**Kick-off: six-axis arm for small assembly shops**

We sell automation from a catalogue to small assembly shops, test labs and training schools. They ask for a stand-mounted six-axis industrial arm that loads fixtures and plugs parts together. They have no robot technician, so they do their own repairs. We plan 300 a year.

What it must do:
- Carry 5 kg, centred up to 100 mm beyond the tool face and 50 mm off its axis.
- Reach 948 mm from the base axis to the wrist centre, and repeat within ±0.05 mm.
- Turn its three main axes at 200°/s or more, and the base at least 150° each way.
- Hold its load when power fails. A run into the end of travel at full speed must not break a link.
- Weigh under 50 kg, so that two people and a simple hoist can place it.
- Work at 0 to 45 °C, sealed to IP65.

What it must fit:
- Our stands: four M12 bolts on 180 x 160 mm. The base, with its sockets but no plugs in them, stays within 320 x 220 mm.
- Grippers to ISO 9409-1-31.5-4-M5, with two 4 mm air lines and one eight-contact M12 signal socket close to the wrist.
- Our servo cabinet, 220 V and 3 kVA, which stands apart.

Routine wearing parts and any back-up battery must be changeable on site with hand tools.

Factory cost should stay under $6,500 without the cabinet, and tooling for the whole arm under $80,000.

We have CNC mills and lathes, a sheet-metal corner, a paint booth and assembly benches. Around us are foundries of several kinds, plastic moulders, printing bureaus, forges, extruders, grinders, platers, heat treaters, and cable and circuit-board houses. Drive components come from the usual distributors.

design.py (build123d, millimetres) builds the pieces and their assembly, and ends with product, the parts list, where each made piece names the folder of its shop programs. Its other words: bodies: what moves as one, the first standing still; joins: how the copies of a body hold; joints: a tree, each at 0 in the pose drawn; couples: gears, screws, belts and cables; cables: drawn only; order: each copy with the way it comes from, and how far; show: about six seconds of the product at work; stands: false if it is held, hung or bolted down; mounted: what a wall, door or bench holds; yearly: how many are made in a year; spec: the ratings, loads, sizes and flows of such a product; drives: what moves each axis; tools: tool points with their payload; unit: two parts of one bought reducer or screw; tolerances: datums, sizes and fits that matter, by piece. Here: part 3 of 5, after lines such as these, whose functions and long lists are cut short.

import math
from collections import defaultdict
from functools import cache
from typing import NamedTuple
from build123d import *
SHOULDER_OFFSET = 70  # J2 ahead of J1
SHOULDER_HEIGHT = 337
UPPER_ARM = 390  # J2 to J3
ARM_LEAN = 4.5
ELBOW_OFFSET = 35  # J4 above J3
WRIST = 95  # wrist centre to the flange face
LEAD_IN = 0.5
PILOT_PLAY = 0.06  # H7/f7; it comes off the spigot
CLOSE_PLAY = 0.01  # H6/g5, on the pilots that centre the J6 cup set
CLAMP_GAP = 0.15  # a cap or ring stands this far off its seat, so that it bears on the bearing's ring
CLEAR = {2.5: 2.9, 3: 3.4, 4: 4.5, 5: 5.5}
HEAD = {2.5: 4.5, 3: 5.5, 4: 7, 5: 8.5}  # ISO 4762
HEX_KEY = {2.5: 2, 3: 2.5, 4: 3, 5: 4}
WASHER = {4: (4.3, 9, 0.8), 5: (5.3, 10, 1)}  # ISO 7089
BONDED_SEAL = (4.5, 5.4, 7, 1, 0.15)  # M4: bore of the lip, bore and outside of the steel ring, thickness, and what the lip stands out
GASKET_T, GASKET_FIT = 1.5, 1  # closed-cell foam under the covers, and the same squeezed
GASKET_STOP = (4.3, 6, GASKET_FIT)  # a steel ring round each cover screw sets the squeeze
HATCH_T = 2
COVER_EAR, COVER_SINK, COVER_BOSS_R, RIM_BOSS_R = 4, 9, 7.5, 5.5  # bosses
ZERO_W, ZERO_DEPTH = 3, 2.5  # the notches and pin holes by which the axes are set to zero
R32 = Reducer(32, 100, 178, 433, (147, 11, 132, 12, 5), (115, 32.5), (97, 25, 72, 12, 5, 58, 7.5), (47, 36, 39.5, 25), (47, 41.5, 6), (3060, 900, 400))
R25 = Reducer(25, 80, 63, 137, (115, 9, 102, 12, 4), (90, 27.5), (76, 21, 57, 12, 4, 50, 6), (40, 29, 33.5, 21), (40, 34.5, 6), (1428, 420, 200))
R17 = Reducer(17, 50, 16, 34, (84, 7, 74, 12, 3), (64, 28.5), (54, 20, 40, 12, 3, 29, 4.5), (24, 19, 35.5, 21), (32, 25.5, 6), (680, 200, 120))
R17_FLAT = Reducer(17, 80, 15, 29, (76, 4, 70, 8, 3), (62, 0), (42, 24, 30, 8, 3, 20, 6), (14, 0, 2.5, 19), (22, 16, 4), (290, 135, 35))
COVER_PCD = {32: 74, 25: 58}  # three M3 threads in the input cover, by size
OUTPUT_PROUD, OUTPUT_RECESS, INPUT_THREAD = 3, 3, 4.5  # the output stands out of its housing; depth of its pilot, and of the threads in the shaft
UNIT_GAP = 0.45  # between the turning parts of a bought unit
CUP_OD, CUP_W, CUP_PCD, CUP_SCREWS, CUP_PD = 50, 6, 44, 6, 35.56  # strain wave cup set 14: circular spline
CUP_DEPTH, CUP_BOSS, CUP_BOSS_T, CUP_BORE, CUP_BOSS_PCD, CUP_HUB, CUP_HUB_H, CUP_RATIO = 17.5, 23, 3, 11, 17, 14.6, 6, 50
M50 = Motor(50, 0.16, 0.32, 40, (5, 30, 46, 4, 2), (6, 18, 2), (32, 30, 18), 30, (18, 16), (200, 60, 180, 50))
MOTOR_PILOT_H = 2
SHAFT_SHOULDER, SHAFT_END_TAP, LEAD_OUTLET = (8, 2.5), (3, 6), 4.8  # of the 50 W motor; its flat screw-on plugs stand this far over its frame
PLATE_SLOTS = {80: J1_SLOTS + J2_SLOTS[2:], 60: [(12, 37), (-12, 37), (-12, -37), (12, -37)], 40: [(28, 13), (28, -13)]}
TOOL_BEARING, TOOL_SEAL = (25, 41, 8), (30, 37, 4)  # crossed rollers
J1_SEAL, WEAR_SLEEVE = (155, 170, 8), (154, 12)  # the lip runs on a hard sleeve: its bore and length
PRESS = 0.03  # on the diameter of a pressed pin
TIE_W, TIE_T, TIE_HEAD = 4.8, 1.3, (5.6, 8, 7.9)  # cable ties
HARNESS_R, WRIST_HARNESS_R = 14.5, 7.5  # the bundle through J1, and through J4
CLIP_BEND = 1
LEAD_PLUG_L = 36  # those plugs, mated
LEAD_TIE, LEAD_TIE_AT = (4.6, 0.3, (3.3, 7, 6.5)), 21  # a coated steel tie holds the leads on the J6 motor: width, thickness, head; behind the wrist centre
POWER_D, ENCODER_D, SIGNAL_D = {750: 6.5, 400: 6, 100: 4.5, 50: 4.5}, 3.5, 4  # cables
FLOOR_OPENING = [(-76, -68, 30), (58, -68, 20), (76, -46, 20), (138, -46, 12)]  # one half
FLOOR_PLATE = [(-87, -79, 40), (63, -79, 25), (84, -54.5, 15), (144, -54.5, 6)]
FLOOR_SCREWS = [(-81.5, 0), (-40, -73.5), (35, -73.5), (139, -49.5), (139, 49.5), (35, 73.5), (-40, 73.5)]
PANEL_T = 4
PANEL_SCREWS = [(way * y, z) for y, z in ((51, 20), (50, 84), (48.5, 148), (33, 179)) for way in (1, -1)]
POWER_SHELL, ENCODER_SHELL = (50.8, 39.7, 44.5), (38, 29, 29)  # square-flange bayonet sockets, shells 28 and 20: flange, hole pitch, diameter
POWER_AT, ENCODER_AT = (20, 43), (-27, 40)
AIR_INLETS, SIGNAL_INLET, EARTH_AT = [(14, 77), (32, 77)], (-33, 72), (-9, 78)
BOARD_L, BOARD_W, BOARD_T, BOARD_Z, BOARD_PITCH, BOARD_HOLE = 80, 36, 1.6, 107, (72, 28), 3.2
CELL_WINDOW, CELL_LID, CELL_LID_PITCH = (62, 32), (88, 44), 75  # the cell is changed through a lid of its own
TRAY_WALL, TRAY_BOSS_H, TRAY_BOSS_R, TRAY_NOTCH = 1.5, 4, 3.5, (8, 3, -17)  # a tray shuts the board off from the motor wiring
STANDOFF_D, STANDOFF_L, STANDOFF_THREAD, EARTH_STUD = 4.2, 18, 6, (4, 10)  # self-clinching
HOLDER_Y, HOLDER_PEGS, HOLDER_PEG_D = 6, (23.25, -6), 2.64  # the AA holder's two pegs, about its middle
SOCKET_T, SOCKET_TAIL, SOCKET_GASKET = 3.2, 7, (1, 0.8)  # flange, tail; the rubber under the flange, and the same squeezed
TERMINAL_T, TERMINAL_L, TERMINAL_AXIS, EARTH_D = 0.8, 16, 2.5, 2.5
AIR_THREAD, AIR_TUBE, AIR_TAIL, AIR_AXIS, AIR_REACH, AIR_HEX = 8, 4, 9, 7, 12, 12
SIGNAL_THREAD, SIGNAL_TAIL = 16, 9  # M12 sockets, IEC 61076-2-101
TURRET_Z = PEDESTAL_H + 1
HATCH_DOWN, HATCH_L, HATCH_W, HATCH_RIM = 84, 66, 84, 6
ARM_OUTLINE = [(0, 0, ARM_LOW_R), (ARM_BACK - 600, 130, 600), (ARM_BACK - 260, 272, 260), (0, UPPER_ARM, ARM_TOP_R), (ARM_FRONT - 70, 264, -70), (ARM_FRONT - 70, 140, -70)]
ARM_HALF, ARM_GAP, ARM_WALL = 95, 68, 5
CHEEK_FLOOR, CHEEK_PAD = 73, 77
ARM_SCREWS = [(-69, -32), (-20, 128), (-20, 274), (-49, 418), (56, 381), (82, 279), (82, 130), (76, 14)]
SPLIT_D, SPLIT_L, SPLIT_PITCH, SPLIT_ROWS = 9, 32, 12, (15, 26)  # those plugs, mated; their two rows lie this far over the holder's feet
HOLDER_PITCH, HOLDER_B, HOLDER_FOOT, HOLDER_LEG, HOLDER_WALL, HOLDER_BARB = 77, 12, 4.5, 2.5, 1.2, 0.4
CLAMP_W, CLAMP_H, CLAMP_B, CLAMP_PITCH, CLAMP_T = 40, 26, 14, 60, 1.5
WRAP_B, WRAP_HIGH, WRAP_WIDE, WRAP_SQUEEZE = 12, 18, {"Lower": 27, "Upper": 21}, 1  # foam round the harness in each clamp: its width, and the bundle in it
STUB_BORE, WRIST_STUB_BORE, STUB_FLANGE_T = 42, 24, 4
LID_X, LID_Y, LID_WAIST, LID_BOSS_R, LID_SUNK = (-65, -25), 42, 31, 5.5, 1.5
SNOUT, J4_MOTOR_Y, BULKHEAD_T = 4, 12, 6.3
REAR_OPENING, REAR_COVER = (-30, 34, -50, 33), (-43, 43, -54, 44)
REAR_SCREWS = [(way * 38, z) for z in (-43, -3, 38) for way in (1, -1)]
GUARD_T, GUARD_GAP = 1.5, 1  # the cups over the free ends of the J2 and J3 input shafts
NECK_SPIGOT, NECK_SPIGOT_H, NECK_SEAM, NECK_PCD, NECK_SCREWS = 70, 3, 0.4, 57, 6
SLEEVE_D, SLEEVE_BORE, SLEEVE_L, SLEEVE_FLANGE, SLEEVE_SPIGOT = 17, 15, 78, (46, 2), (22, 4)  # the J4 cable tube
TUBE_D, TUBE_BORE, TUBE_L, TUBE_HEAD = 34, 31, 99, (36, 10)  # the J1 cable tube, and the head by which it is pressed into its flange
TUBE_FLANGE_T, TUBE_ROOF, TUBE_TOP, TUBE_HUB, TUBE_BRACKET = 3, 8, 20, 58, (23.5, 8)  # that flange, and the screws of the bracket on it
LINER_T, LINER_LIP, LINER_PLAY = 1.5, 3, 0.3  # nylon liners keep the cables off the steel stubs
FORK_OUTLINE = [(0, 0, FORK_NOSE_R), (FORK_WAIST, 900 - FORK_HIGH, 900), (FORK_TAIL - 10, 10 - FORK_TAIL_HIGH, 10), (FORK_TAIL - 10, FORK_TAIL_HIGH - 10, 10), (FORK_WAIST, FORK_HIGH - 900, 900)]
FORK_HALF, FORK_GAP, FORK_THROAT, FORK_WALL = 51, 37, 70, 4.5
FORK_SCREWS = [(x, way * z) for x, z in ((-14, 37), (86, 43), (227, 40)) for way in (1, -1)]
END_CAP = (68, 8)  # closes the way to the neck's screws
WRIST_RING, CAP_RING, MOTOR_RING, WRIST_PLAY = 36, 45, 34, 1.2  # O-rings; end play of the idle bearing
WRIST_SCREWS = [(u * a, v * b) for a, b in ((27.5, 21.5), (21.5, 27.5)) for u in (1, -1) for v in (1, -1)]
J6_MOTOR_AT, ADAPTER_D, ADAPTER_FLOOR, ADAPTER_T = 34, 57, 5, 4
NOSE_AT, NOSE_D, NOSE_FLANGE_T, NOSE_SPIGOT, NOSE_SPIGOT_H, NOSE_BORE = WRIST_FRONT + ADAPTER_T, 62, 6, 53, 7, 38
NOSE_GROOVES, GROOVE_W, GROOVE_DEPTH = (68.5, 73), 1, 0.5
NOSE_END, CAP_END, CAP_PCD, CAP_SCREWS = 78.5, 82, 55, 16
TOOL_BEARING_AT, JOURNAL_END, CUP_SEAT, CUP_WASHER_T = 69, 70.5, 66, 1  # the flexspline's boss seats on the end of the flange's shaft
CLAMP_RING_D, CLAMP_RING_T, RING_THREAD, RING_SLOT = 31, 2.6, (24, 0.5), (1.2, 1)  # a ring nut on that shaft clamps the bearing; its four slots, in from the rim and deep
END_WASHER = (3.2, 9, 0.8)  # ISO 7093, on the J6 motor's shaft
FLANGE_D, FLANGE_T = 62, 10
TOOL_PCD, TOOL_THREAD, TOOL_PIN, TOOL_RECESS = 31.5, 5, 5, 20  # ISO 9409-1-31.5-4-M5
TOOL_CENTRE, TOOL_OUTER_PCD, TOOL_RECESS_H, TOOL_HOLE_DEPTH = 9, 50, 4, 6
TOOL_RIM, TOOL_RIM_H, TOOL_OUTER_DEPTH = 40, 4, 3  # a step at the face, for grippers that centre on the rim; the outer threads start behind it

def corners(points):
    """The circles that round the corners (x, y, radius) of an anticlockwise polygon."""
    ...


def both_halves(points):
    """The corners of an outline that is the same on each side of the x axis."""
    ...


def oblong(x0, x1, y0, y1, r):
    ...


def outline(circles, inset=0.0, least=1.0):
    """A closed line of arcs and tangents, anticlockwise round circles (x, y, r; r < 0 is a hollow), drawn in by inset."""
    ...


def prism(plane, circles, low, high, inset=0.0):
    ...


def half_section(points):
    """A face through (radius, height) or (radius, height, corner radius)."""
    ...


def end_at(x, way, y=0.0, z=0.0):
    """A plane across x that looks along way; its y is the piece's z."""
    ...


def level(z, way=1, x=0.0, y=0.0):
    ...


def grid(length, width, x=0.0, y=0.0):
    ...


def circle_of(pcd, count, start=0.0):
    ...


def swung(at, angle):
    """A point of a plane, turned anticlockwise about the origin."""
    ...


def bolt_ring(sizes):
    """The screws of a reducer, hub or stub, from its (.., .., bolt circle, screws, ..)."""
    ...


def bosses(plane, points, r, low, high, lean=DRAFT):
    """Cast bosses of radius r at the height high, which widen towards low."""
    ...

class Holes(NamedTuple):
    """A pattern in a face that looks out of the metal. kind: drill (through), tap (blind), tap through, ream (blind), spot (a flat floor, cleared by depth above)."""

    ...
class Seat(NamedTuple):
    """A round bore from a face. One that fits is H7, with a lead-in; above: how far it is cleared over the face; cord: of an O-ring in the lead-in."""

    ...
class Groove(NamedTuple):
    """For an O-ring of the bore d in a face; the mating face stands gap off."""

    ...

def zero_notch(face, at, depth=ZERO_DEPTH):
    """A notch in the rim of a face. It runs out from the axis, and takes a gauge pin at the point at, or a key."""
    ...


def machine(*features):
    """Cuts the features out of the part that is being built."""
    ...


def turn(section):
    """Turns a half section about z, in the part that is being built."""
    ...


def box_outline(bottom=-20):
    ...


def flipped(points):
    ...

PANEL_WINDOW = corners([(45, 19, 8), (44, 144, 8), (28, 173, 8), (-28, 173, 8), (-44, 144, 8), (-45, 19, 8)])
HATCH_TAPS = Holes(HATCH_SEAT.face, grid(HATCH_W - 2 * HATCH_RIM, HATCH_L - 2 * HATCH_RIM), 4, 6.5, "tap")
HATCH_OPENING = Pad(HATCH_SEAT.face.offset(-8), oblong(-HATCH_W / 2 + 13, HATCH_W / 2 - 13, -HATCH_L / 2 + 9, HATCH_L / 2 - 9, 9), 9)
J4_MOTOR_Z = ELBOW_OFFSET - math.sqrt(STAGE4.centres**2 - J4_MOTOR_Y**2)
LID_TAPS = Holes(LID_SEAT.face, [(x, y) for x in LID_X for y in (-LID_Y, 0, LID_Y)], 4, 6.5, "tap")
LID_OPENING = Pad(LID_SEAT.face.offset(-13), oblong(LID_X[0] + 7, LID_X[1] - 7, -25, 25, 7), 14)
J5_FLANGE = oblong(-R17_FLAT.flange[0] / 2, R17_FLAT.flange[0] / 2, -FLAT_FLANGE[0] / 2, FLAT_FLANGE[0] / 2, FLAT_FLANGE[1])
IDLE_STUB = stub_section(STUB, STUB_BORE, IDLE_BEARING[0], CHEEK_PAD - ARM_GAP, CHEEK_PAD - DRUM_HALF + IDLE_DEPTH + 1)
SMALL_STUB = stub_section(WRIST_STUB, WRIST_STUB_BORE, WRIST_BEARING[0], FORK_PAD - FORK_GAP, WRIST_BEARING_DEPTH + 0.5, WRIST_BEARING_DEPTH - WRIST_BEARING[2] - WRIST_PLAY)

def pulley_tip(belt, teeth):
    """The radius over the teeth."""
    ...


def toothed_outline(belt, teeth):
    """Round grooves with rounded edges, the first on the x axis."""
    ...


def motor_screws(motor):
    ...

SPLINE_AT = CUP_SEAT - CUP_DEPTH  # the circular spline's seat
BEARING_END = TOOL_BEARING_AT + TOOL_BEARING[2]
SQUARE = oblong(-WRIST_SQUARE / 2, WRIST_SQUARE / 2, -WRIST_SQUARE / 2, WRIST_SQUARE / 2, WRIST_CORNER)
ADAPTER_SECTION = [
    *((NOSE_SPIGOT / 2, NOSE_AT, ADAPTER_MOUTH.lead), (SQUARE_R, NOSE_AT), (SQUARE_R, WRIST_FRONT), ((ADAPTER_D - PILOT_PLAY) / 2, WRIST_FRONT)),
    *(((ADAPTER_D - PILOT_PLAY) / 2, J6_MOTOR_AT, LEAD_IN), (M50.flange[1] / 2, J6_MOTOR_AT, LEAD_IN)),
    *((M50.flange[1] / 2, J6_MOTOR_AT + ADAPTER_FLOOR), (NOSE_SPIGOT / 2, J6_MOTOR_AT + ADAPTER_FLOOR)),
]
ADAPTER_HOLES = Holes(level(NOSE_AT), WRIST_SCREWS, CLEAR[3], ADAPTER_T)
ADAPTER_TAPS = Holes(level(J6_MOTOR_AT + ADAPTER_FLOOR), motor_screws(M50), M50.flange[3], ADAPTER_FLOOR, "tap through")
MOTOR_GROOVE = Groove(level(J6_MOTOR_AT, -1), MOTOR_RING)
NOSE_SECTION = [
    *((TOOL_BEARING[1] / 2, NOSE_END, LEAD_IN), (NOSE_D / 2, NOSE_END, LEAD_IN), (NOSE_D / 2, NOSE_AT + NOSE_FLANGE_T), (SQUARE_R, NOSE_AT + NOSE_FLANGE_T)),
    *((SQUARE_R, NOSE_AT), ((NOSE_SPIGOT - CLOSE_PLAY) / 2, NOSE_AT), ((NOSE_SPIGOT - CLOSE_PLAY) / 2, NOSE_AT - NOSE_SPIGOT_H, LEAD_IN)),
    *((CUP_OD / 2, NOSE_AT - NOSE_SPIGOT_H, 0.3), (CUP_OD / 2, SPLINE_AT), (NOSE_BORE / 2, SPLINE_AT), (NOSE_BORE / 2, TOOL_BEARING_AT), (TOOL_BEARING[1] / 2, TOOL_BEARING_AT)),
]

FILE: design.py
NOSE_HOLES = Holes(level(NOSE_AT + NOSE_FLANGE_T), WRIST_SCREWS, CLEAR[3], NOSE_FLANGE_T)
SPLINE_TAPS = Holes(level(SPLINE_AT, -1), circle_of(CUP_PCD, CUP_SCREWS), 3, 7, "tap")
CAP_TAPS = Holes(level(NOSE_END), circle_of(CAP_PCD, CAP_SCREWS), 2.5, 5.5, "tap")
CAP_GROOVE = Groove(level(NOSE_END), CAP_RING, CLAMP_GAP)
CAP_SPIGOT = (TOOL_BEARING[1] - PILOT_PLAY) / 2
CAP_SECTION = [(TOOL_SEAL[1] / 2, CAP_END, LEAD_IN), (NOSE_D / 2, CAP_END, LEAD_IN), (NOSE_D / 2, NOSE_END + CLAMP_GAP, LEAD_IN), (CAP_SPIGOT, NOSE_END + CLAMP_GAP), (CAP_SPIGOT, BEARING_END, 0.3), (TOOL_SEAL[1] / 2, BEARING_END)]
CAP_HOLES = Holes(level(CAP_END), CAP_TAPS.points, CLEAR[2.5], CAP_END - NOSE_END)
J6_ZERO_AT = swung((1 - FLANGE_D / 2, 0), 180 / CAP_SCREWS)
CAP_ZERO, FLANGE_ZERO = zero_notch(level(CAP_END), J6_ZERO_AT, 1.5), zero_notch(level(WRIST - FLANGE_T, -1), *flipped([J6_ZERO_AT]), 1.5)  # a key goes into both at J6 = 0
CUP_SPIGOT, RING_AT, THREAD_END = (CUP_BORE - CLOSE_PLAY) / 2, TOOL_BEARING_AT - CLAMP_RING_T, JOURNAL_END - 2 * RING_THREAD[1]
FLANGE_SECTION = [
    *((0, WRIST - FLANGE_T), (TOOL_CENTRE / 2, WRIST - FLANGE_T), (TOOL_CENTRE / 2, WRIST - TOOL_RECESS_H), (TOOL_RECESS / 2, WRIST - TOOL_RECESS_H), (TOOL_RECESS / 2, WRIST, LEAD_IN)),
    *((TOOL_RIM / 2, WRIST, LEAD_IN), (TOOL_RIM / 2, WRIST - TOOL_RIM_H), (FLANGE_D / 2, WRIST - TOOL_RIM_H, 1), (FLANGE_D / 2, WRIST - FLANGE_T, LEAD_IN), (TOOL_SEAL[0] / 2, WRIST - FLANGE_T), (TOOL_SEAL[0] / 2, BEARING_END, LEAD_IN)),
    *((TOOL_BEARING[0] / 2, BEARING_END), (TOOL_BEARING[0] / 2, JOURNAL_END + LEAD_IN), (RING_THREAD[0] / 2, JOURNAL_END), (RING_THREAD[0] / 2, CUP_SEAT, LEAD_IN)),
    *((CUP_SPIGOT, CUP_SEAT), (CUP_SPIGOT, CUP_SEAT - 2.5, LEAD_IN), (0, CUP_SEAT - 2.5)),
]
TOOL_TAPS = Holes(level(WRIST), circle_of(TOOL_PCD, 4, 45), TOOL_THREAD, TOOL_HOLE_DEPTH, "tap")
TOOL_PIN_HOLE = Holes(level(WRIST), [(0, TOOL_PCD / 2)], TOOL_PIN, TOOL_HOLE_DEPTH, "ream")
TOOL_OUTER_TAPS = Holes(level(WRIST - TOOL_RIM_H), circle_of(TOOL_OUTER_PCD, 8), 4, TOOL_OUTER_DEPTH, "tap")
FLEXSPLINE_TAPS = Holes(level(CUP_SEAT, -1), circle_of(CUP_BOSS_PCD, CUP_SCREWS), 3, 7, "tap")
RING_SECTION = [(RING_THREAD[0] / 2, TOOL_BEARING_AT), (CLAMP_RING_D / 2, TOOL_BEARING_AT, 0.2), (CLAMP_RING_D / 2, RING_AT, 0.2), (RING_THREAD[0] / 2, RING_AT)]
RING_SLOTS = [zero_notch(level(RING_AT, -1), at, RING_SLOT[1]) for at in circle_of(CLAMP_RING_D + ZERO_W + 1 - 2 * RING_SLOT[0], 4)]


def make_motor_adapter():
    with BuildPart() as adapter:
        turn(ADAPTER_SECTION)
        add(prism(Plane.XY, SQUARE, 0, WRIST), mode=Mode.INTERSECT)
        machine(ADAPTER_HOLES, ADAPTER_TAPS, MOTOR_GROOVE)
    return adapter.part


def make_wrist_nose():
    with BuildPart() as nose:
        turn(NOSE_SECTION)
        add(prism(Plane.XY, SQUARE, 0, WRIST), mode=Mode.INTERSECT)
        add([Solid.make_cylinder(NOSE_D, GROOVE_W, level(z)) - Solid.make_cylinder(NOSE_D / 2 - GROOVE_DEPTH, WRIST) for z in NOSE_GROOVES], mode=Mode.SUBTRACT)
        machine(NOSE_HOLES, SPLINE_TAPS, CAP_TAPS, CAP_GROOVE)
    return nose.part


def make_nose_cap():
    with BuildPart() as cap:
        turn(CAP_SECTION)
        machine(CAP_HOLES, CAP_ZERO)
    return cap.part


def make_tool_flange():
    with BuildPart() as flange:
        turn(FLANGE_SECTION)
        machine(TOOL_TAPS, TOOL_PIN_HOLE, TOOL_OUTER_TAPS, FLEXSPLINE_TAPS, FLANGE_ZERO)
    return flange.part


def make_clamp_ring():
    """A socket with four teeth tightens it, with thread lock; it stays clear of the flexspline."""
    with BuildPart() as ring:
        turn(RING_SECTION)
        machine(*RING_SLOTS)
    return ring.part


def make_flexspline_washer():
    with BuildPart() as washer:
        with BuildSketch():
            Circle(CUP_BOSS / 2)
            Circle(CUP_BORE / 2, mode=Mode.SUBTRACT)
            with PolarLocations(CUP_BOSS_PCD / 2, CUP_SCREWS):
                Circle(CLEAR[3] / 2, mode=Mode.SUBTRACT)
        extrude(amount=CUP_WASHER_T)
    return washer.part


# ================================================================ cable guides
TUBE_HOLES = Holes(level(TUBE_FLANGE_T), circle_of(COVER_PCD[32], 3), CLEAR[3], TUBE_FLANGE_T)
TUBE_TAPS = Holes(level(TUBE_TOP), [(TUBE_BRACKET[0], way * TUBE_BRACKET[1]) for way in (1, -1)], 3, 7, "tap")
TUBE_SKIRT, TUBE_FLANGE, TUBE_SEAT, TUBE_PRESSED = R32.shaft[0] / 2 + 1.5, COVER_PCD[32] / 2 + 5, TUBE_TOP - TUBE_HEAD[1], TUBE_HEAD[0] + 2 * PRESS
TUBE_FLANGE_SECTION = [
    *((TUBE_HEAD[0] / 2, TUBE_TOP, LEAD_IN), (TUBE_HUB / 2, TUBE_TOP, LEAD_IN), (TUBE_HUB / 2, TUBE_FLANGE_T), (TUBE_FLANGE, TUBE_FLANGE_T, 0.3), (TUBE_FLANGE, 0, 0.3)),
    *((TUBE_SKIRT, 0, 0.3), (TUBE_SKIRT, TUBE_ROOF), (TUBE_D / 2 + 0.2, TUBE_ROOF), (TUBE_D / 2 + 0.2, TUBE_SEAT), (TUBE_HEAD[0] / 2, TUBE_SEAT)),
]
TUBE_SECTION = [(TUBE_BORE / 2, TUBE_TOP, 1.2), (TUBE_PRESSED / 2, TUBE_TOP, 0.3), (TUBE_PRESSED / 2, TUBE_SEAT, 0.3), (TUBE_D / 2, TUBE_SEAT), (TUBE_D / 2, -TUBE_L, 0.2), (TUBE_BORE / 2, -TUBE_L, 0.8)]


def make_j1_tube_flange():
    """z = 0 seats on the reducer's input cover; the hub bridges the end of the spinning shaft."""
    with BuildPart() as flange:
        turn(TUBE_FLANGE_SECTION)
        machine(TUBE_HOLES, TUBE_TAPS)
    return flange.part


def make_j1_cable_tube():
    """It stands 1 clear of the spinning shaft, and gives 0.1 under 80 N at its end."""
    with BuildPart() as tube:
        turn(TUBE_SECTION)
    return tube.part


def stub_liner(section):
    """z = 0 lies on the stub's flange; both mouths are rounded."""
    bore, end = min(r for r, *_ in section), min(z for _, z, *_ in section) - STUB_FLANGE_T
    inner, outer = bore - LINER_T, bore - LINER_PLAY / 2
    with BuildPart() as liner:
        lip = [(inner, LINER_T, 2.5), (bore + LINER_LIP, LINER_T, 1), (bore + LINER_LIP, 0), (outer, 0)]
        revolve(Plane.XZ * half_section(lip + [(outer, end), (inner, end, 1.2)]), Axis.Z)
    return liner.part


def make_idle_liner():
    return stub_liner(IDLE_STUB)


def make_wrist_liner():
    return stub_liner(SMALL_STUB)


SLEEVE_SECTION = [
    *((SLEEVE_BORE / 2, SLEEVE_FLANGE[1], 1.2), (SLEEVE_FLANGE[0] / 2, SLEEVE_FLANGE[1], 0.3), (SLEEVE_FLANGE[0] / 2, 0), ((SLEEVE_SPIGOT[0] - PILOT_PLAY) / 2, 0)),
    *(((SLEEVE_SPIGOT[0] - PILOT_PLAY) / 2, -SLEEVE_SPIGOT[1], LEAD_IN), (SLEEVE_D / 2, -SLEEVE_SPIGOT[1]), (SLEEVE_D / 2, -SLEEVE_L), (SLEEVE_BORE / 2, -SLEEVE_L, LEAD_IN)),
]
SLEEVE_HOLES = Holes(level(SLEEVE_FLANGE[1]), bolt_ring(R17.output), CLEAR[3], SLEEVE_FLANGE[1])


def make_j4_cable_tube():
    """z = 0 seats on the neck's web, under the output screws. It stands 1 clear of the spinning shaft, and gives 0.1 under 80 N at its end."""
    with BuildPart() as tube:
        turn(SLEEVE_SECTION)
        machine(SLEEVE_HOLES)
    return tube.part


def guard_holes(unit):
    return Holes(level(GUARD_T), circle_of(COVER_PCD[unit.size], 3), CLEAR[3], GUARD_T)


def shaft_guard(unit):
    """z = 0 seats on the reducer's input cover; the cup keeps the harness off the spinning shaft."""
    r, roof, flange = unit.shaft[0] / 2 + GUARD_GAP, unit.shaft[2] - unit.body[1] + GUARD_GAP, COVER_PCD[unit.size] / 2 + 4
    over = [(0, roof + GUARD_T), (r + GUARD_T, roof + GUARD_T, 2), (r + GUARD_T, GUARD_T, 1), (flange, GUARD_T), (flange, 0)]
    with BuildPart() as guard:
        revolve(Plane.XZ * half_section(over + [(r, 0), (r, roof, 0.5), (0, roof)]), Axis.Z)
        machine(guard_holes(unit))
    return guard.part


def make_j2_shaft_guard():
    return shaft_guard(R32)


def make_j3_shaft_guard():
    return shaft_guard(R25)


def make_cable_clamp():
    half, end = CLAMP_W / 2, CLAMP_PITCH / 2 + CLAMP_B / 2
    with BuildPart() as clamp:
        with BuildSketch(Plane.XZ):
            with BuildLine():
                FilletPolyline((-end, CLAMP_T / 2), *[(u * (half + CLAMP_T / 2), h + CLAMP_T / 2) for u, h in ((-1, 0), (-1, CLAMP_H), (1, CLAMP_H), (1, 0))], (end, CLAMP_T / 2), radius=1.5 * CLAMP_T)
            trace(line_width=CLAMP_T)
        extrude(amount=CLAMP_B / 2, both=True)
        with GridLocations(CLAMP_PITCH, 0, 2, 1):
            Hole(CLEAR[4] / 2)
    return clamp.part


SPLIT_SEATS = [((k - (count - 1) / 2) * SPLIT_PITCH, z) for count, z in zip((5, 4), SPLIT_ROWS) for k in range(count)]
SPLIT_SPINE = sum(SPLIT_ROWS) / 2


def make_plug_holder():
    """z = 0 seats on the cheek. The plugs snap into a bridge, one row from below and one from above; the J2 and J3 cables pass under it."""
    r, leg, end = SPLIT_D / 2, HOLDER_PITCH / 2 - WASHER[4][1] / 2 - 0.5, HOLDER_PITCH / 2 + WASHER[4][1] / 2
    barb, spine = Vector(r - HOLDER_BARB, math.sqrt(r**2 - (r - HOLDER_BARB) ** 2)), SPLIT_ROWS[1] - SPLIT_ROWS[0] - SPLIT_D
    lip = barb + Vector(swung((0, r - 1), -25))
    with BuildSketch() as clip:
        Circle(r + HOLDER_WALL)
        Circle(r, mode=Mode.SUBTRACT)
        Polygon(barb, lip, (0, SPLIT_D), (-lip.X, lip.Y), (-barb.X, barb.Y), align=None, mode=Mode.SUBTRACT)
    with BuildPart() as holder:
        with BuildSketch(Plane.XZ):
            Rectangle(2 * end, HOLDER_FOOT, align=(Align.CENTER, Align.MIN))
            Rectangle(2 * leg, SPLIT_SPINE + spine / 2 - 0.2, align=(Align.CENTER, Align.MIN))
            Rectangle(2 * (leg - HOLDER_LEG), SPLIT_SPINE - spine / 2 + 0.2, align=(Align.CENTER, Align.MIN), mode=Mode.SUBTRACT)
            with Locations(*[Pos(x, z) * Rot(0, 0, 180 * (z < SPLIT_SPINE)) for x, z in SPLIT_SEATS]):
                add(clip.sketch)
        extrude(amount=HOLDER_B / 2, both=True)
        with GridLocations(HOLDER_PITCH, 0, 2, 1):
            Hole(CLEAR[4] / 2)
    return holder.part


class Bracket(NamedTuple):
    """A steel angle under two screws. The harness runs along z; the foot lies on z = 0, and the tongue rises beside the harness, on +x."""

    holes: list
    screw: int
    t: float
    width: int
    harness: float
    length: int

    @property
    def tie_at(self):
        return self.length - TONGUE_EAR[1] - TIE_W / 2 - 0.3

    def foot(self):
        with BuildSketch() as foot:
            add(Face(outline([(x, y, CLEAR[self.screw] / 2 + 2.75) for x, y in self.holes])))
            with Locations((self.harness + 2 * self.t, 0)):
                Rectangle(self.holes[0][0] - self.harness - 2 * self.t, self.width, align=(Align.MIN, Align.CENTER))
            with Locations(*self.holes):
                Circle(CLEAR[self.screw] / 2, mode=Mode.SUBTRACT)
        return foot.sketch

    def bent(self):
        t, heel = self.t, self.harness + self.t / 2
        with BuildPart() as bracket:
            extrude(self.foot(), amount=t)
            with BuildSketch(Plane.XZ):
                with BuildLine():
                    FilletPolyline((heel + 2 * t, t / 2), (heel, t / 2), (heel, self.length), radius=1.5 * t)
                trace(line_width=t)
            extrude(amount=self.width / 2, both=True)
            with Locations((heel, 0, self.length - TONGUE_EAR[1] / 2)):
                Box(t, self.width + 2 * TONGUE_EAR[0], TONGUE_EAR[1])
        return bracket.part


TONGUE_EAR = (2, 3)  # out, long: the ears keep the tie on
BRACKETS = {
    "Turret": Bracket(TUBE_TAPS.points, 3, 2, 12, HARNESS_R, 16),
    "Elbow": Bracket([(ELBOW_OFFSET - J4_MOTOR_Z - x, J4_MOTOR_Y + y) for x, y in PLATE_SLOTS[40]], 4, 2, 10, WRIST_HARNESS_R, 15),
    "Forearm": Bracket(circle_of(NECK_PCD, NECK_SCREWS, -180 / NECK_SCREWS)[:2], 5, 2, 10, WRIST_HARNESS_R, 15),
}


def make_turret_bracket():
    return BRACKETS["Turret"].bent()


def make_elbow_bracket():
    return BRACKETS["Elbow"].bent()


def make_forearm_bracket():
    return BRACKETS["Forearm"].bent()


# ================================================================ flat covers and gaskets: z = 0 is the underside
class Lid(NamedTuple):
    """The outline of a cover, the opening in its gasket, and its M4 screws."""

    circles: list
    opening: list
    screws: list
    wall: float = 0.0

    def plate(self, thickness, holes=()):
        with BuildPart() as plate:
            with BuildSketch():
                add(Face(outline(self.circles)))
                for points, d in ((self.screws, CLEAR[4]), *holes):
                    with Locations(*points):
                        Circle(d / 2, mode=Mode.SUBTRACT)
            extrude(amount=thickness)
        return plate.part

    def gasket(self):
        with BuildSketch() as opening:
            add(Face(outline(self.opening, self.wall)))
            with Locations(*self.screws):
                Circle(RIM_BOSS_R - 0.2, mode=Mode.SUBTRACT)
        with BuildPart() as gasket:
            with BuildSketch():
                add(Face(outline(self.circles)))
                add(opening.sketch, mode=Mode.SUBTRACT)
                with Locations(*self.screws):
                    Circle(GASKET_STOP[1] / 2, mode=Mode.SUBTRACT)
            extrude(amount=GASKET_T)
        return gasket.part


LID_LEFT, LID_RIGHT, LID_TIP = LID_X[0] - LID_BOSS_R, LID_X[1] + LID_BOSS_R, LID_Y + LID_BOSS_R
LID_EARS = [(LID_LEFT, -LID_TIP, 5), (LID_LEFT + 2 * LID_BOSS_R, -LID_TIP, 5), (LID_LEFT + 2 * LID_BOSS_R, -LID_WAIST, 3)]
PANEL = Lid(box_outline(bottom=2), PANEL_WINDOW, PANEL_SCREWS)
FLOOR = Lid(both_halves(FLOOR_PLATE), both_halves(FLOOR_OPENING), FLOOR_SCREWS)
HATCH = Lid(oblong(-HATCH_W / 2, HATCH_W / 2, -HATCH_L / 2, HATCH_L / 2, 6), HATCH_OPENING.circles, HATCH_TAPS.points)
ELBOW_LID = Lid(both_halves(LID_EARS + [(LID_LEFT + LID_RIGHT - x, y, r) for x, y, r in LID_EARS[::-1]]), LID_OPENING.circles, LID_TAPS.points)
ELBOW_REAR = Lid(oblong(*REAR_COVER, 6), oblong(*REAR_OPENING, 6), REAR_SCREWS)
BATTERY_LID = Lid(*(oblong(-l / 2, l / 2, BOARD_Z - w / 2, BOARD_Z + w / 2, 5) for l, w in (CELL_LID, CELL_WINDOW)), [(way * CELL_LID_PITCH / 2, BOARD_Z) for way in (-1, 1)])
SOCKETS = {"Power": (POWER_AT, POWER_SHELL), "Encoder": (ENCODER_AT, ENCODER_SHELL)}
SOCKET_TAPS = Holes(level(PANEL_T), [p for at, shell in SOCKETS.values() for p in grid(shell[1], shell[1], *at)], 3, PANEL_T, "tap through")
BATTERY_LID_TAPS = Holes(level(PANEL_T), BATTERY_LID.screws, 4, PANEL_T, "tap through")
STANDOFF_HOLES = Holes(level(PANEL_T), grid(*BOARD_PITCH, 0, BOARD_Z), STANDOFF_D, PANEL_T)
STUD_HOLE = Holes(level(PANEL_T), [EARTH_AT], EARTH_STUD[0], PANEL_T)
TRAY_HOLES = Holes(level(-TRAY_BOSS_H, -1), grid(*BOARD_PITCH), CLEAR[3], TRAY_BOSS_H)


def make_connector_plate():
    sockets = [([at], shell[2] + 0.5) for at, shell in SOCKETS.values()]
    with BuildPart() as plate:
        add(PANEL.plate(PANEL_T, [*sockets, (AIR_INLETS, AIR_THREAD + 0.3), ([SIGNAL_INLET], SIGNAL_THREAD + 0.3)]))
        add(prism(Plane.XY, BATTERY_LID.opening, 0, PANEL_T), mode=Mode.SUBTRACT)
        machine(SOCKET_TAPS, BATTERY_LID_TAPS, STANDOFF_HOLES, STUD_HOLE)
    return plate.part


def make_battery_lid():
    return BATTERY_LID.plate(PANEL_T)


def make_battery_gasket():
    return BATTERY_LID.gasket()


def make_battery_tray():
    """z = 0 is the board's underside; the rim stops just short of the connector plate, and the leads leave by a notch in it."""
    room, rim = oblong(-BOARD_L / 2 - 0.5, BOARD_L / 2 + 0.5, -BOARD_W / 2 - 0.5, BOARD_W / 2 + 0.5, 1), BOARD_T + STANDOFF_L - PANEL_T - 0.5
    with BuildPart() as tray:
        add(prism(Plane.XY, room, -TRAY_BOSS_H, rim, -TRAY_WALL))
        add(prism(Plane.XY, room, TRAY_WALL - TRAY_BOSS_H, rim), mode=Mode.SUBTRACT)
        add(bosses(Plane.XY, TRAY_HOLES.points, TRAY_BOSS_R, -TRAY_BOSS_H, 0, 0))
        with Locations((TRAY_NOTCH[2], -BOARD_W / 2, rim)):
            Box(TRAY_NOTCH[0], 4 * TRAY_WALL, 2 * TRAY_NOTCH[1], mode=Mode.SUBTRACT)
        machine(TRAY_HOLES)
    return tray.part


def make_bottom_plate():
    return FLOOR.plate(HATCH_T)


def make_turret_hatch():
    return HATCH.plate(HATCH_T)


def make_elbow_lid():
    return ELBOW_LID.plate(HATCH_T)


def make_elbow_rear_cover():
    return ELBOW_REAR.plate(HATCH_T)


def make_connector_gasket():
    return PANEL.gasket()


def make_bottom_gasket():
    return FLOOR.gasket()


def make_hatch_gasket():
    return HATCH.gasket()


def make_lid_gasket():
    return ELBOW_LID.gasket()


def make_rear_gasket():
    return ELBOW_REAR.gasket()


def make_arm_gasket():
    return Lid(ARM_OUTLINE, ARM_OUTLINE, ARM_SCREWS, ARM_WALL).gasket()


def make_forearm_gasket():
    return Lid(FORK_OUTLINE, FORK_OUTLINE, FORK_SCREWS, FORK_WALL).gasket()


def socket_gasket(flange, pitch, d):
    with BuildPart() as gasket:
        with BuildSketch():
            RectangleRounded(flange, flange, 4)
            Circle(d / 2 + 0.25, mode=Mode.SUBTRACT)
            with GridLocations(pitch, pitch, 2, 2):
                Circle(CLEAR[3] / 2, mode=Mode.SUBTRACT)
        extrude(amount=SOCKET_GASKET[0])
    return gasket.part


def make_power_socket_gasket():
    return socket_gasket(*POWER_SHELL)


def make_encoder_socket_gasket():
    return socket_gasket(*ENCODER_SHELL)


def make_battery_board():
    with BuildPart() as board:
        with BuildSketch():
            Rectangle(BOARD_L, BOARD_W)
            with Locations(*grid(*BOARD_PITCH)):
                Circle(BOARD_HOLE / 2, mode=Mode.SUBTRACT)
            with Locations(*[(way * HOLDER_PEGS[0], HOLDER_Y + way * HOLDER_PEGS[1]) for way in (1, -1)]):
                Circle(HOLDER_PEG_D / 2, mode=Mode.SUBTRACT)
        extrude(amount=BOARD_T)
    return board.part


# ================================================================ bought: screws
def hex_socket(across, top, depth):
    with BuildSketch(Plane.XY.offset(top)) as sketch:
        RegularPolygon(across / 2, 6, major_radius=False)
    extrude(sketch.sketch, amount=-depth, mode=Mode.SUBTRACT)


def hexagon(across, low, high):
    with BuildSketch(Plane.XY.offset(low)) as sketch:
        RegularPolygon(across / 2, 6, major_radius=False)
    extrude(sketch.sketch, amount=high - low)


def make_screw(d, length):
    with BuildPart() as screw:
        turn([(0, -length), (d / 2, -length, 0.12 * d), (d / 2, 0), (HEAD[d] / 2, 0), (HEAD[d] / 2, d, d / 10), (0, d)])
        hex_socket(HEX_KEY[d], d, 0.55 * d)
    return screw.part


def make_button_screw(d, length):
    head, top = 0.95 * d, 0.55 * d
    with BuildPart() as screw:
        turn([(0, -length), (d / 2, -length, 0.12 * d), (d / 2, 0), (head, 0), (head, 0.15 * top), (0.91 * head, 0.4 * top), (0.41 * head, top), (0, top)])
        hex_socket(d / 2 + 0.5, top, 0.68 * top)
    return screw.part


def make_ring(bore, outside, t):
    with BuildPart() as ring:
        turn([(bore / 2, 0), (outside / 2, 0), (outside / 2, t), (bore / 2, t)])
    return ring.part


def make_seal_lip():
    bore, ring, _, t, proud = BONDED_SEAL
    with BuildPart() as lip:
        turn([(bore / 2, -proud), (ring / 2, 0), (ring / 2, t), (bore / 2, t + proud)])
    return lip.part


def make_dowel(d, length):
    with BuildPart() as dowel:
        turn([(0, 0), (d / 2, 0, d / 10), (d / 2, length, d / 10), (0, length)])
    return dowel.part


def make_standoff():
    """z = 0 is the sheet's far face."""
    with BuildPart() as standoff:
        turn([(0, 0), (STANDOFF_D / 2, 0), (STANDOFF_D / 2, STANDOFF_L, 0.2), (1.5, STANDOFF_L), (1.5, STANDOFF_L - STANDOFF_THREAD), (0, STANDOFF_L - STANDOFF_THREAD)])
    return standoff.part


def make_earth_stud():
    d, length = EARTH_STUD
    with BuildPart() as stud:
        turn([(0, 0), (d / 2, 0), (d / 2, length, 0.12 * d), (0, length)])
    return stud.part


def make_nut(d, across, t):
    with BuildPart() as nut:
        hexagon(across, 0, t)
        Hole(d / 2)
    return nut.part


# ================================================================ bought: servo motors
def motor_ends(motor):
    """Where stator, brake and encoder end."""
    return [-sum(motor.lengths[: k + 1]) for k in range(3)]


def motor_case(motor, low, high):
    """A length of the square frame, with reliefs for the screws in its corners."""
    with BuildSketch(Plane.XY.offset(low)) as sketch:
        RectangleRounded(motor.frame, motor.frame, motor.frame / 10)
        with PolarLocations(motor.flange[2] / 2 + 5, 4, 45):
            SlotCenterToCenter(10, HEAD[motor.flange[3]] + 1.5, mode=Mode.SUBTRACT)
    extrude(sketch.sketch, amount=high - low)


def motor_socket(motor, way):
    """The middle of the power socket (way -1) or the encoder's (1), beside the encoder's cap, and its size."""
    size = min(motor.frame / 5, 11)
    return Vector(motor.frame / 2 - size / 2, way * (size / 2 + 1), motor_ends(motor)[1] - size / 2 - (way > 0)), size


def keyed_socket(motor, way):
    """The 50 W motor has flat screw-on plugs here instead, from which its leads run forward along the frame."""
    at, size = motor_socket(motor, way)
    with Locations(at):
        Box(size, size, size)
        with Locations((size / 2, 0, 0) if motor == M50 else (0, way * size / 2, 0)):
            Box(*(2 * LEAD_OUTLET, size, size) if motor == M50 else (size / 2, 1.6, size / 3))  # else the plug's latch


def make_motor_stator(motor):
    t, end = motor.flange[0], motor_ends(motor)[0]
    with BuildPart() as stator:
        with BuildSketch():
            RectangleRounded(motor.frame, motor.frame, motor.frame / 10)
            with Locations(*motor_screws(motor)):
                Circle(CLEAR[motor.flange[3]] / 2, mode=Mode.SUBTRACT)
        extrude(amount=-t)
        motor_case(motor, end, -t)
        pilot = (motor.flange[1] - (CLOSE_PLAY if motor == M50 else PILOT_PLAY)) / 2
        turn([(0, 0), (pilot, 0), (pilot, MOTOR_PILOT_H, LEAD_IN), (0, MOTOR_PILOT_H)])
        with Locations((0, 0, end / 2)):
            Cylinder(motor.rotor[0] / 2 + UNIT_GAP, motor.rotor[1] + 2 * UNIT_GAP, mode=Mode.SUBTRACT)
        Hole(motor.shaft[0] / 2 + 0.03)
        if motor == M50:
            machine(Seat(level(MOTOR_PILOT_H), SHAFT_SHOULDER[0] + 0.06, MOTOR_PILOT_H + t))
    return stator.part


END_TAP = Holes(level(M50.shaft[1]), [(0, 0)], *SHAFT_END_TAP, "tap")


def make_motor_rotor(motor):
    (d, length, key), (stator, brake, _) = motor.shaft, motor_ends(motor)
    with BuildPart() as rotor:
        turn([(0, brake - 6), (d / 2, brake - 6), (d / 2, length, LEAD_IN), (0, length)])
        with Locations((0, 0, stator / 2)):
            Cylinder(motor.rotor[0] / 2, motor.rotor[1])
        with BuildSketch(Plane.YZ):
            with Locations((0, length / 2 + (0.5 if motor == M50 else 1))):
                SlotOverall(length - 9, key, rotation=90)
        extrude(amount=key_top(motor))
        if motor == M50:
            turn([(0, -3), (SHAFT_SHOULDER[0] / 2, -3), (SHAFT_SHOULDER[0] / 2, SHAFT_SHOULDER[1]), (0, SHAFT_SHOULDER[1])])
            machine(END_TAP)
    return rotor.part


def key_top(motor):
    return motor.shaft[0] / 2 + 0.4 * motor.shaft[2]  # DIN 6885


def make_motor_brake(motor):
    stator, brake, _ = motor_ends(motor)
    with BuildPart() as case:
        motor_case(motor, brake, stator)
        keyed_socket(motor, -1)
        with Locations((0, 0, brake)):
            Cylinder(motor.cap / 2 + 0.2, 2 * motor.lengths[2], align=(Align.CENTER, Align.CENTER, Align.MAX), mode=Mode.SUBTRACT)
        Hole(motor.shaft[0] / 2 + 0.03, -brake)
    return case.part


def make_motor_encoder(motor):
    _, brake, end = motor_ends(motor)
    with BuildPart() as cap:
        turn([(0, end), (motor.cap / 2, end, 2), (motor.cap / 2, brake), (motor.shaft[0] / 2 + 1, brake), (motor.shaft[0] / 2 + 1, brake - 7), (0, brake - 7)])
        keyed_socket(motor, 1)
        at, size = motor_socket(motor, 1)
        with Locations((motor.cap / 2, at.Y, at.Z)):
            Box(motor.frame - motor.cap - size, size / 2, size / 2)
    return cap.part


def keyway(motor, length):
    Box(key_top(motor) + 0.2, motor.shaft[2], 2 * length, align=(Align.MIN, Align.CENTER, Align.CENTER), mode=Mode.SUBTRACT)


def make_motor_pulley(stage):
    """z = 0 is the hub's end; the keyway and one set screw lie along x."""
    (hub, flange, face, screw), d = stage.belt.hub, stage.motor.shaft[0]
    tip, length = pulley_tip(stage.belt, stage.small), hub + 2 * flange + face
    with BuildPart() as pulley:
        extrude(Pos(0, 0, hub + flange) * Face(toothed_outline(stage.belt, stage.small)), amount=face, dir=(0, 0, 1))
        with Locations((0, 0, hub + flange / 2), (0, 0, length - flange / 2)):
            Cylinder(pulley_flange(stage), flange)
        with Locations((0, 0, hub / 2)):
            Cylinder(pulley_hub(stage), hub)
        Hole(d / 2)
        keyway(stage.motor, length)
        add([Solid.make_cylinder(screw / 2, tip, Plane((0, 0, hub / 2), z_dir=way)) for way in ((1, 0, 0), (0, 1, 0))], mode=Mode.SUBTRACT)
    return pulley.part


def pulley_flange(stage):
    return round(pulley_tip(stage.belt, stage.small) + 2)


def pulley_hub(stage):
    return max(10, round(0.72 * pulley_tip(stage.belt, stage.small)))

def pulley_set_screws(stage):
    """From tip to head: one on the key, and one across."""
    z, end = stage.belt.hub[0] / 2, pulley_hub(stage) - 0.5
    return [(Vector(x * start, y * start, z), Vector(x * end, y * end, z)) for start, x, y in ((key_top(stage.motor), 1, 0), (stage.motor.shaft[0] / 2, 0, 1))]


def make_set_screws(d, ways):
    with BuildPart() as screws:
        for tip, head in ways:
            with BuildSketch(Plane(tip, z_dir=head - tip)):
                Circle(d / 2)
            extrude(amount=(head - tip).length)
            with BuildSketch(Plane(head, z_dir=head - tip)):
                RegularPolygon(d / 4, 6, major_radius=False)
            extrude(amount=-d / 2, mode=Mode.SUBTRACT)
    return screws.part


def on_belt(stage, s, h):
    """The point s along the loop, clockwise from the top of the reducer's pulley at the origin, and h outside the pitch line."""
    (r1, r2), centres = stage.radii, stage.centres
    a = math.asin((r1 - r2) / centres)
    run, wrap = centres * math.cos(a), r2 * (math.pi - 2 * a)
    if s < run:
        return (r1 + h) * math.sin(a) + s * math.cos(a), (r1 + h) * math.cos(a) - s * math.sin(a)
    if s < run + wrap:
        t = math.pi / 2 - a - (s - run) / r2
        return centres + (r2 + h) * math.cos(t), (r2 + h) * math.sin(t)
    if s < 2 * run + wrap:
        return centres + (r2 + h) * math.sin(a) - (s - run - wrap) * math.cos(a), -(r2 + h) * math.cos(a) - (s - run - wrap) * math.sin(a)
    t = a - math.pi / 2 - (s - 2 * run - wrap) / r1
    return (r1 + h) * math.cos(t), (r1 + h) * math.sin(t)


def make_belt(stage):
    belt = stage.belt
    half = [(u, -belt.land - depth) for u, depth in belt.tooth]
    teeth = [on_belt(stage, (k + 0.5) * belt.pitch + u, h) for k in range(stage.teeth) for u, h in [(-u, h) for u, h in half[::-1]] + half]
    back = outline([(0, 0, stage.radii[0] + belt.back), (stage.centres, 0, stage.radii[1] + belt.back)])
    with BuildPart() as loop:
        extrude(Pos(0, 0, -belt.width / 2) * Face(back, [Wire.make_polygon(teeth)]), amount=belt.width, dir=(0, 0, 1), clean=False)
    return loop.part


# ================================================================ bought: strain wave reducers
def output_taps(unit):
    return Holes(level(unit.output[1]), bolt_ring(unit.output), unit.output[4], unit.output[6], "tap through")


def shaft_taps(unit):
    """For the pulley: the large units take it at the output's end, the small ones at the other."""
    return Holes(level(unit.shaft[3]) if unit.size > 17 else level(-unit.shaft[2], -1), circle_of(*unit.drive[1:]), 3, INPUT_THREAD, "tap through")


def cover_taps(unit):
    return Holes(level(-unit.body[1], -1), guard_holes(unit).points, 3, 7, "tap through")


def shaft_end(unit):
    """How far the wide end of the input shaft reaches into the unit."""
    return max(-unit.body[1], 6.5 - unit.shaft[2])


def make_reducer_housing(unit):
    (flange, t), body, top = unit.flange[:2], (unit.body[0] - PILOT_PLAY) / 2, unit.output[1] - OUTPUT_PROUD
    well, bore, end = unit.output[0] / 2 + UNIT_GAP, unit.shaft[0] / 2 + 0.03, unit.drive[0] / 2 + UNIT_GAP
    with BuildPart() as housing:
        below = [(end, -unit.body[1]), (body, -unit.body[1], 0.8), (body, 0)] if unit.body[1] else [(end, 0)]
        rim = [(flange / 2, 0, 0.3), (flange / 2, t, 0.3)] if unit.body[1] else [(flange / 2 + 2, 0), (flange / 2 + 2, t)]
        above = rim + [(body, t), (body, top, 0.8), (well, top), (well, 6), (bore, 6)]
        turn(below + above + [(bore, shaft_end(unit) + UNIT_GAP), (end, shaft_end(unit) + UNIT_GAP)])
        machine(Holes(level(t), bolt_ring(unit.flange), CLEAR[unit.flange[4]], t))
        if unit.size in COVER_PCD:
            machine(cover_taps(unit))
        if unit == R17_FLAT:
            add(prism(Plane.XY, J5_FLANGE, 0, top), mode=Mode.INTERSECT)
    return housing.part


def make_reducer_output(unit):
    (d, top), recess, bore = unit.output[:2], unit.output[5] / 2, unit.shaft[0] / 2 + UNIT_GAP
    with BuildPart() as output:
        turn([(bore, 6.3), ((d - PILOT_PLAY) / 2, 6.3), ((d - PILOT_PLAY) / 2, top, LEAD_IN), (recess, top, LEAD_IN), (recess, top - OUTPUT_RECESS), (bore, top - OUTPUT_RECESS)])
        machine(output_taps(unit))
    return output.part


def make_reducer_shaft(unit):
    d, bore, low, high = unit.shaft
    with BuildPart() as shaft:
        turn([(bore / 2, -low), (d / 2, -low, 0.3), (d / 2, high, 0.3), (bore / 2, high)])
        turn([(bore / 2, -low), (unit.drive[0] / 2, -low, 0.3), (unit.drive[0] / 2, shaft_end(unit)), (bore / 2, shaft_end(unit))])
        machine(shaft_taps(unit))
    return shaft.part


# The J6 cup set: z = 0 is the circular spline's seat; the cup hangs below it.
# The keyed hub of the wave generator is clamped on the shoulder of the motor's shaft, by a spacer that stands over the shaft's end.
GENERATOR_SPACER = (M50.shaft[0] + 0.2, END_WASHER[1], J6_MOTOR_AT + M50.shaft[1] + 0.5 - SPLINE_AT)


def make_circular_spline():
    with BuildPart() as ring:
        turn([(CUP_PD / 2 + 0.04, 0), ((CUP_OD - CLOSE_PLAY) / 2, 0, LEAD_IN), ((CUP_OD - CLOSE_PLAY) / 2, CUP_W, LEAD_IN), (CUP_PD / 2 + 0.04, CUP_W)])
        machine(Holes(level(CUP_W), SPLINE_TAPS.points, CLEAR[3], CUP_W))
    return ring.part


def make_flexspline():
    r, t, boss, low = CUP_PD / 2 - 0.12, 0.43, CUP_BOSS / 2, -CUP_DEPTH
    with BuildPart() as cup:
        outside = [(CUP_BORE / 2, low), (boss, low), (boss, low + t), (r - t / 2, low + t, 1.5), (r - t / 2, -t), (r, 0), (r, CUP_W)]
        turn(outside + [(r - 1.5 * t, CUP_W), (r - 1.5 * t, low + 2 * t, 1.2), (boss, low + 2 * t), (boss, low + CUP_BOSS_T), (CUP_BORE / 2, low + CUP_BOSS_T)])
        machine(Holes(level(low + CUP_BOSS_T), FLEXSPLINE_TAPS.points, CLEAR[3], CUP_BOSS_T))
    return cup.part


def make_wave_generator():
    r, bore, top = 0.475 * CUP_PD, M50.shaft[0] / 2, CUP_W + CUP_HUB_H
    with BuildPart() as plug:
        races = [(r, 0), (r, CUP_W - 0.3), (r - 1.3, CUP_W - 0.3), (r - 1.3, CUP_W - 1.5), (r - 3.3, CUP_W - 1.5), (r - 3.3, CUP_W - 0.3)]
        coupling = [(CUP_HUB / 2 + 2, CUP_W - 0.3), (CUP_HUB / 2 + 2, CUP_W + 1.5), (CUP_HUB / 2, CUP_W + 1.5)]
        turn([(bore, 0), *races, *coupling, (CUP_HUB / 2, top), (bore, top, 0.3)])
        keyway(M50, top)
    return plug.part


# ================================================================ bought: bearings and seals
def make_bearing_ring(sizes, outer):
    (bore, outside, width), pitch = sizes, (sizes[0] + sizes[1]) / 4
    with BuildPart() as ring:
        if outer:
            turn([(pitch + 0.8, 0), (outside / 2, 0, LEAD_IN), (outside / 2, width, LEAD_IN), (pitch + 0.8, width)])
        else:
            turn([(bore / 2, 0, LEAD_IN), (pitch - 0.8, 0), (pitch - 0.8, width), (bore / 2, width, LEAD_IN)])
        with Locations((0, 0, width / 2)):
            Torus(pitch, (outside - bore) / 8 + 0.03 * outer, mode=Mode.SUBTRACT if outer else Mode.ADD)
    return ring.part


def make_lip_seal(sizes):
    """z = 0 is the air side."""
    r, outside, w = sizes[0] / 2, sizes[1] / 2, sizes[2]
    with BuildPart() as seal:
        lip = [(r + 0.3 * w, 0.28 * w), (r + 0.36 * w, 0.88 * w), (r + 0.23 * w, 0.95 * w), (r, 0.76 * w), (r, 0.68 * w), (r + 0.2 * w, 0.28 * w), (r + 0.22 * w, 0)]
        turn([(outside, 0, 0.3), (outside, w, LEAD_IN), (outside - 0.2 * w, w), (outside - 0.2 * w, 0.28 * w), *lip])
    return seal.part


def make_wear_sleeve():
    bore, r = (WEAR_SLEEVE[0] - 0.08) / 2, J1_SEAL[0] / 2
    with BuildPart() as sleeve:
        turn([(bore, 0), (r - 0.3, 0), (r, 1), (r, WEAR_SLEEVE[1]), (bore, WEAR_SLEEVE[1])])
    return sleeve.part


def make_o_ring(bore, cord):
    with BuildPart() as ring:
        Torus((bore + cord) / 2, cord / 2)
    return ring.part


def make_end_cap():
    r, w = END_CAP[0] / 2, END_CAP[1]
    with BuildPart() as cap:
        turn([(0, 0), (r, 0, LEAD_IN), (r, -w, LEAD_IN), (r - 2, -w), (r - 2, -2), (0, -2)])
    return cap.part


# ================================================================ bought: sockets and fittings
def make_bayonet_socket(flange, pitch, d):
    with BuildPart() as shell:
        with BuildSketch():
            RectangleRounded(flange, flange, 4)
            with Locations(*grid(pitch, pitch)):
                Circle(CLEAR[3] / 2, mode=Mode.SUBTRACT)
        extrude(amount=SOCKET_T)
        turn([(0, -SOCKET_TAIL), (d / 2, -SOCKET_TAIL, LEAD_IN), (d / 2, 16, LEAD_IN), (0, 16)])
        add([Solid.make_cylinder(1, d / 2 + 1.5, Plane((0, 0, 12), z_dir=(x, y, 0))) for x, y in circle_of(2, 3, 90)])
        Hole(d / 2 - 2)
    return shell.part


def make_power_insert():
    """Pins, as the power comes from the cabinet; the middle one is the earth, and leads the others."""
    r = POWER_SHELL[2] / 2 - 2
    with BuildPart() as insert:
        turn([(0, -SOCKET_TAIL), (r, -SOCKET_TAIL), (r, 6), (0.8, 6), (0.8, 15.5), (0, 15.5)])
        add(bosses(Plane.XY, [*circle_of(11, 6), *circle_of(22, 12), *circle_of(33, 18)], 0.8, 6, 14, 0))
    return insert.part


def make_encoder_insert():
    r = ENCODER_SHELL[2] / 2 - 2
    with BuildPart() as insert:
        turn([(0, -SOCKET_TAIL), (r, -SOCKET_TAIL), (r, 6), (r - 1.5, 6), (r - 1.5, 14), (0, 14)])
        machine(Holes(level(14), [(0, 0), *circle_of(6.4, 7), *circle_of(12.6, 13), *circle_of(18.6, 20, 9)], 1, 7))
        with Locations((0, r - 1.5, 14)):
            Box(2, 1.4, 16, mode=Mode.SUBTRACT)
    return insert.part


def make_lead_plug(clip):
    """Plug and socket, mated, along z; the clip holds the socket."""
    r, half = clip[0] / 2, LEAD_PLUG_L / 2
    with BuildPart() as plug:
        turn([(0, -half), (r, -half, 2), (r, 6), (r + 1, 6), (r + 1, 12), (r, 12), (r, half, 2), (0, half)])
    return plug.part


def make_split_plug(bore=0.0):
    """A push-pull plug and its socket, mated, or with a bore a straight union; along z. The key lies inside"""
    r, half, seam = SPLIT_D / 2, SPLIT_L / 2, HOLDER_B / 2 + 2
    with BuildPart() as plug:
        turn([(bore / 2, -half), (r, -half, 1.5), (r, seam), (r - 0.5, seam + 0.5), (r, seam + 1), (r, half, 1.5), (bore / 2, half)])
    return plug.part


def clip_legs(clip):
    return 2 * clip[2] + 0.2


def make_p_clip(clip):
    """z = 0 is the underside of its legs; what it holds runs along y over the origin, and the screw is at +x."""
    d, width, t, _, reach, end, hole = clip
    r, bend, centre, upper = (d + t) / 2, CLIP_BEND + t / 2, d / 2 + t, clip_legs(clip) - t / 2  # to the middle of the band
    fall = math.degrees(math.asin((centre - upper - bend) / (r + bend)))
    knee = (r + bend) * math.cos(math.radians(fall))
    with BuildPart() as band:
        with BuildLine(Plane.XZ) as path:
            Line((end, t / 2), (0, t / 2))
            CenterArc((0, centre), r, -90, -270 - fall)
            CenterArc((knee, upper + bend), bend, 180 - fall, 90 + fall)
            Line((knee, upper), (end, upper))
        with BuildSketch(Plane((end, 0, t / 2), x_dir=(0, 1, 0), z_dir=(-1, 0, 0))):
            Rectangle(width, t)
        sweep(path=path.line)
        with Locations((reach, 0)):
            Cylinder(hole / 2, 10, mode=Mode.SUBTRACT)
        fillet(band.edges().filter_by(Axis.Z).group_by(Axis.X)[-1], 0.4 * width)
    return band.part


def make_signal_socket():
    with BuildPart() as shell:
        turn([(6, -SIGNAL_TAIL), (SIGNAL_THREAD / 2, -SIGNAL_TAIL, LEAD_IN), (SIGNAL_THREAD / 2, 0), (10, 0), (10, 4, 0.4), (6, 4)])
    return shell.part


def make_signal_insert():
    with BuildPart() as insert:
        turn([(0, -SIGNAL_TAIL), (6, -SIGNAL_TAIL), (6, -5), (4.2, -5), (4.2, 3.5), (0, 3.5)])
        machine(Holes(level(3.5), [(0, 0), *circle_of(5.5, 7)], 0.9, 8))
    return insert.part


def make_dust_cap():
    with BuildPart() as cap:
        turn([(4.5, -5), (6, -5), (6, 0), (11, 0), (11, 2), (9, 4.5), (5, 6.5), (0, 7), (0, 0.5), (4.5, 0.5)])
    return cap.part


COLLAR_R, COLLAR_SHANK = 2.8, 4


def make_air_elbow():
    """The tool's tube goes in along x, the arm's from below."""
    with BuildPart() as elbow:
        hexagon(AIR_HEX, 0, 2.5)
        turn([(0, -AIR_TAIL), (AIR_THREAD / 2, -AIR_TAIL, LEAD_IN), (AIR_THREAD / 2, AIR_AXIS + 4.3, 2), (0, AIR_AXIS + 4.3)])
        add(Solid.make_cylinder(3.8, AIR_REACH, Plane((0, 0, AIR_AXIS), z_dir=(1, 0, 0))))
        add([Solid.make_cylinder(AIR_TUBE / 2, AIR_REACH + 1, Plane((-1, 0, AIR_AXIS), z_dir=(1, 0, 0))), Solid.make_cylinder(AIR_TUBE / 2 + 0.05, AIR_TAIL + AIR_AXIS + 2.5, level(-AIR_TAIL))], mode=Mode.SUBTRACT)
        machine(Seat(end_at(AIR_REACH, 1, 0, AIR_AXIS), 2 * COLLAR_R, COLLAR_SHANK))
    return elbow.part


def make_air_collar():
    with BuildPart() as collar:
        turn([(AIR_TUBE / 2, -COLLAR_SHANK), (COLLAR_R, -COLLAR_SHANK), (COLLAR_R, 0), (3.6, 0), (3.6, 4), (4.3, 4), (4.3, 6, 0.4), (AIR_TUBE / 2, 6)])
    return collar.part


def make_air_union():
    with BuildPart() as union:
        hexagon(AIR_HEX, 0, 4)
        turn([(0, -AIR_TAIL), (AIR_THREAD / 2, -AIR_TAIL, LEAD_IN), (AIR_THREAD / 2, 0), (5, 0), (5, AIR_REACH, 1), (0, AIR_REACH)])
        Hole(AIR_TUBE / 2)
        machine(Seat(level(AIR_REACH), 2 * COLLAR_R, COLLAR_SHANK))
    return union.part


def make_ring_terminal():
    with BuildPart() as terminal:
        with BuildSketch():
            Circle(4)
            Rectangle(4, 9, align=(Align.CENTER, Align.MAX))
            Circle(2.15, mode=Mode.SUBTRACT)
        extrude(amount=TERMINAL_T)
        add(Solid.make_cylinder(2.4, TERMINAL_L - 7, Plane((0, -7, TERMINAL_AXIS), z_dir=(0, -1, 0))))
    return terminal.part


def make_cable_tie(bracket):
    """Closed round the harness and the bracket's tongue."""
    back, corner = bracket.harness + bracket.t, 0.3
    loop = [(0, 0, bracket.harness), (back - corner, -bracket.width / 2, corner), (back - corner, bracket.width / 2, corner)]
    with BuildPart() as tie:
        with BuildSketch():
            add(Face(outline(loop, -TIE_T, corner), [outline(loop, 0, corner)]))
        extrude(amount=TIE_W / 2, both=True)
        with Locations((back + TIE_T / 2, 0, 0)):
            Box(*TIE_HEAD, align=(Align.MIN, Align.CENTER, Align.CENTER))
    return tie.part


def make_lead_tie():
    """Closed round the J6 motor's frame, over the reliefs in its corners, and round the two leads that lie on it at +x."""
    (width, t, head), half = LEAD_TIE, M50.frame / 2
    edge = half - (HEAD[M50.flange[3]] + 1.5) / math.sqrt(2)
    leads = [(half + d / 2, motor_socket(M50, way)[0].Y, d / 2) for way, d in ((-1, POWER_D[50]), (1, ENCODER_D))]
    loop = corners([(*swung(at, 90 * k), t) for k in range(4) for at in ((half, edge), (edge, half))]) + leads
    with BuildPart() as tie:
        with BuildSketch():
            add(Face(outline(loop, -t, t), [outline(loop, 0, t)]))
        extrude(amount=width / 2, both=True)
        with Locations(Rot(0, 0, 45) * Pos((half + edge) / math.sqrt(2), 0)):
            Box(*head, align=(Align.MIN, Align.CENTER, Align.CENTER))
    return tie.part


def make_harness_wrap(wide):
    """It is wound thicker than the room between clamp and cheek."""
    with BuildPart() as wrap:
        with BuildSketch():
            RectangleRounded(CLAMP_W + WRAP_SQUEEZE, CHEEK_PAD + CLAMP_H - CHEEK_FLOOR + WRAP_SQUEEZE, 5)
            RectangleRounded(wide, WRAP_HIGH, 4, mode=Mode.SUBTRACT)
        extrude(amount=WRAP_B / 2, both=True)
    return wrap.part


# ================================================================ where the pieces sit, in the order in which they go together
BASE = Location()
TURRET = Pos(0, 0, TURRET_Z)
ARM = Location((-SHOULDER_OFFSET, 0, SHOULDER_HEIGHT), (0, ARM_LEAN, 0))
ELBOW = Pos((ARM * Pos(0, 0, UPPER_ARM)).position)
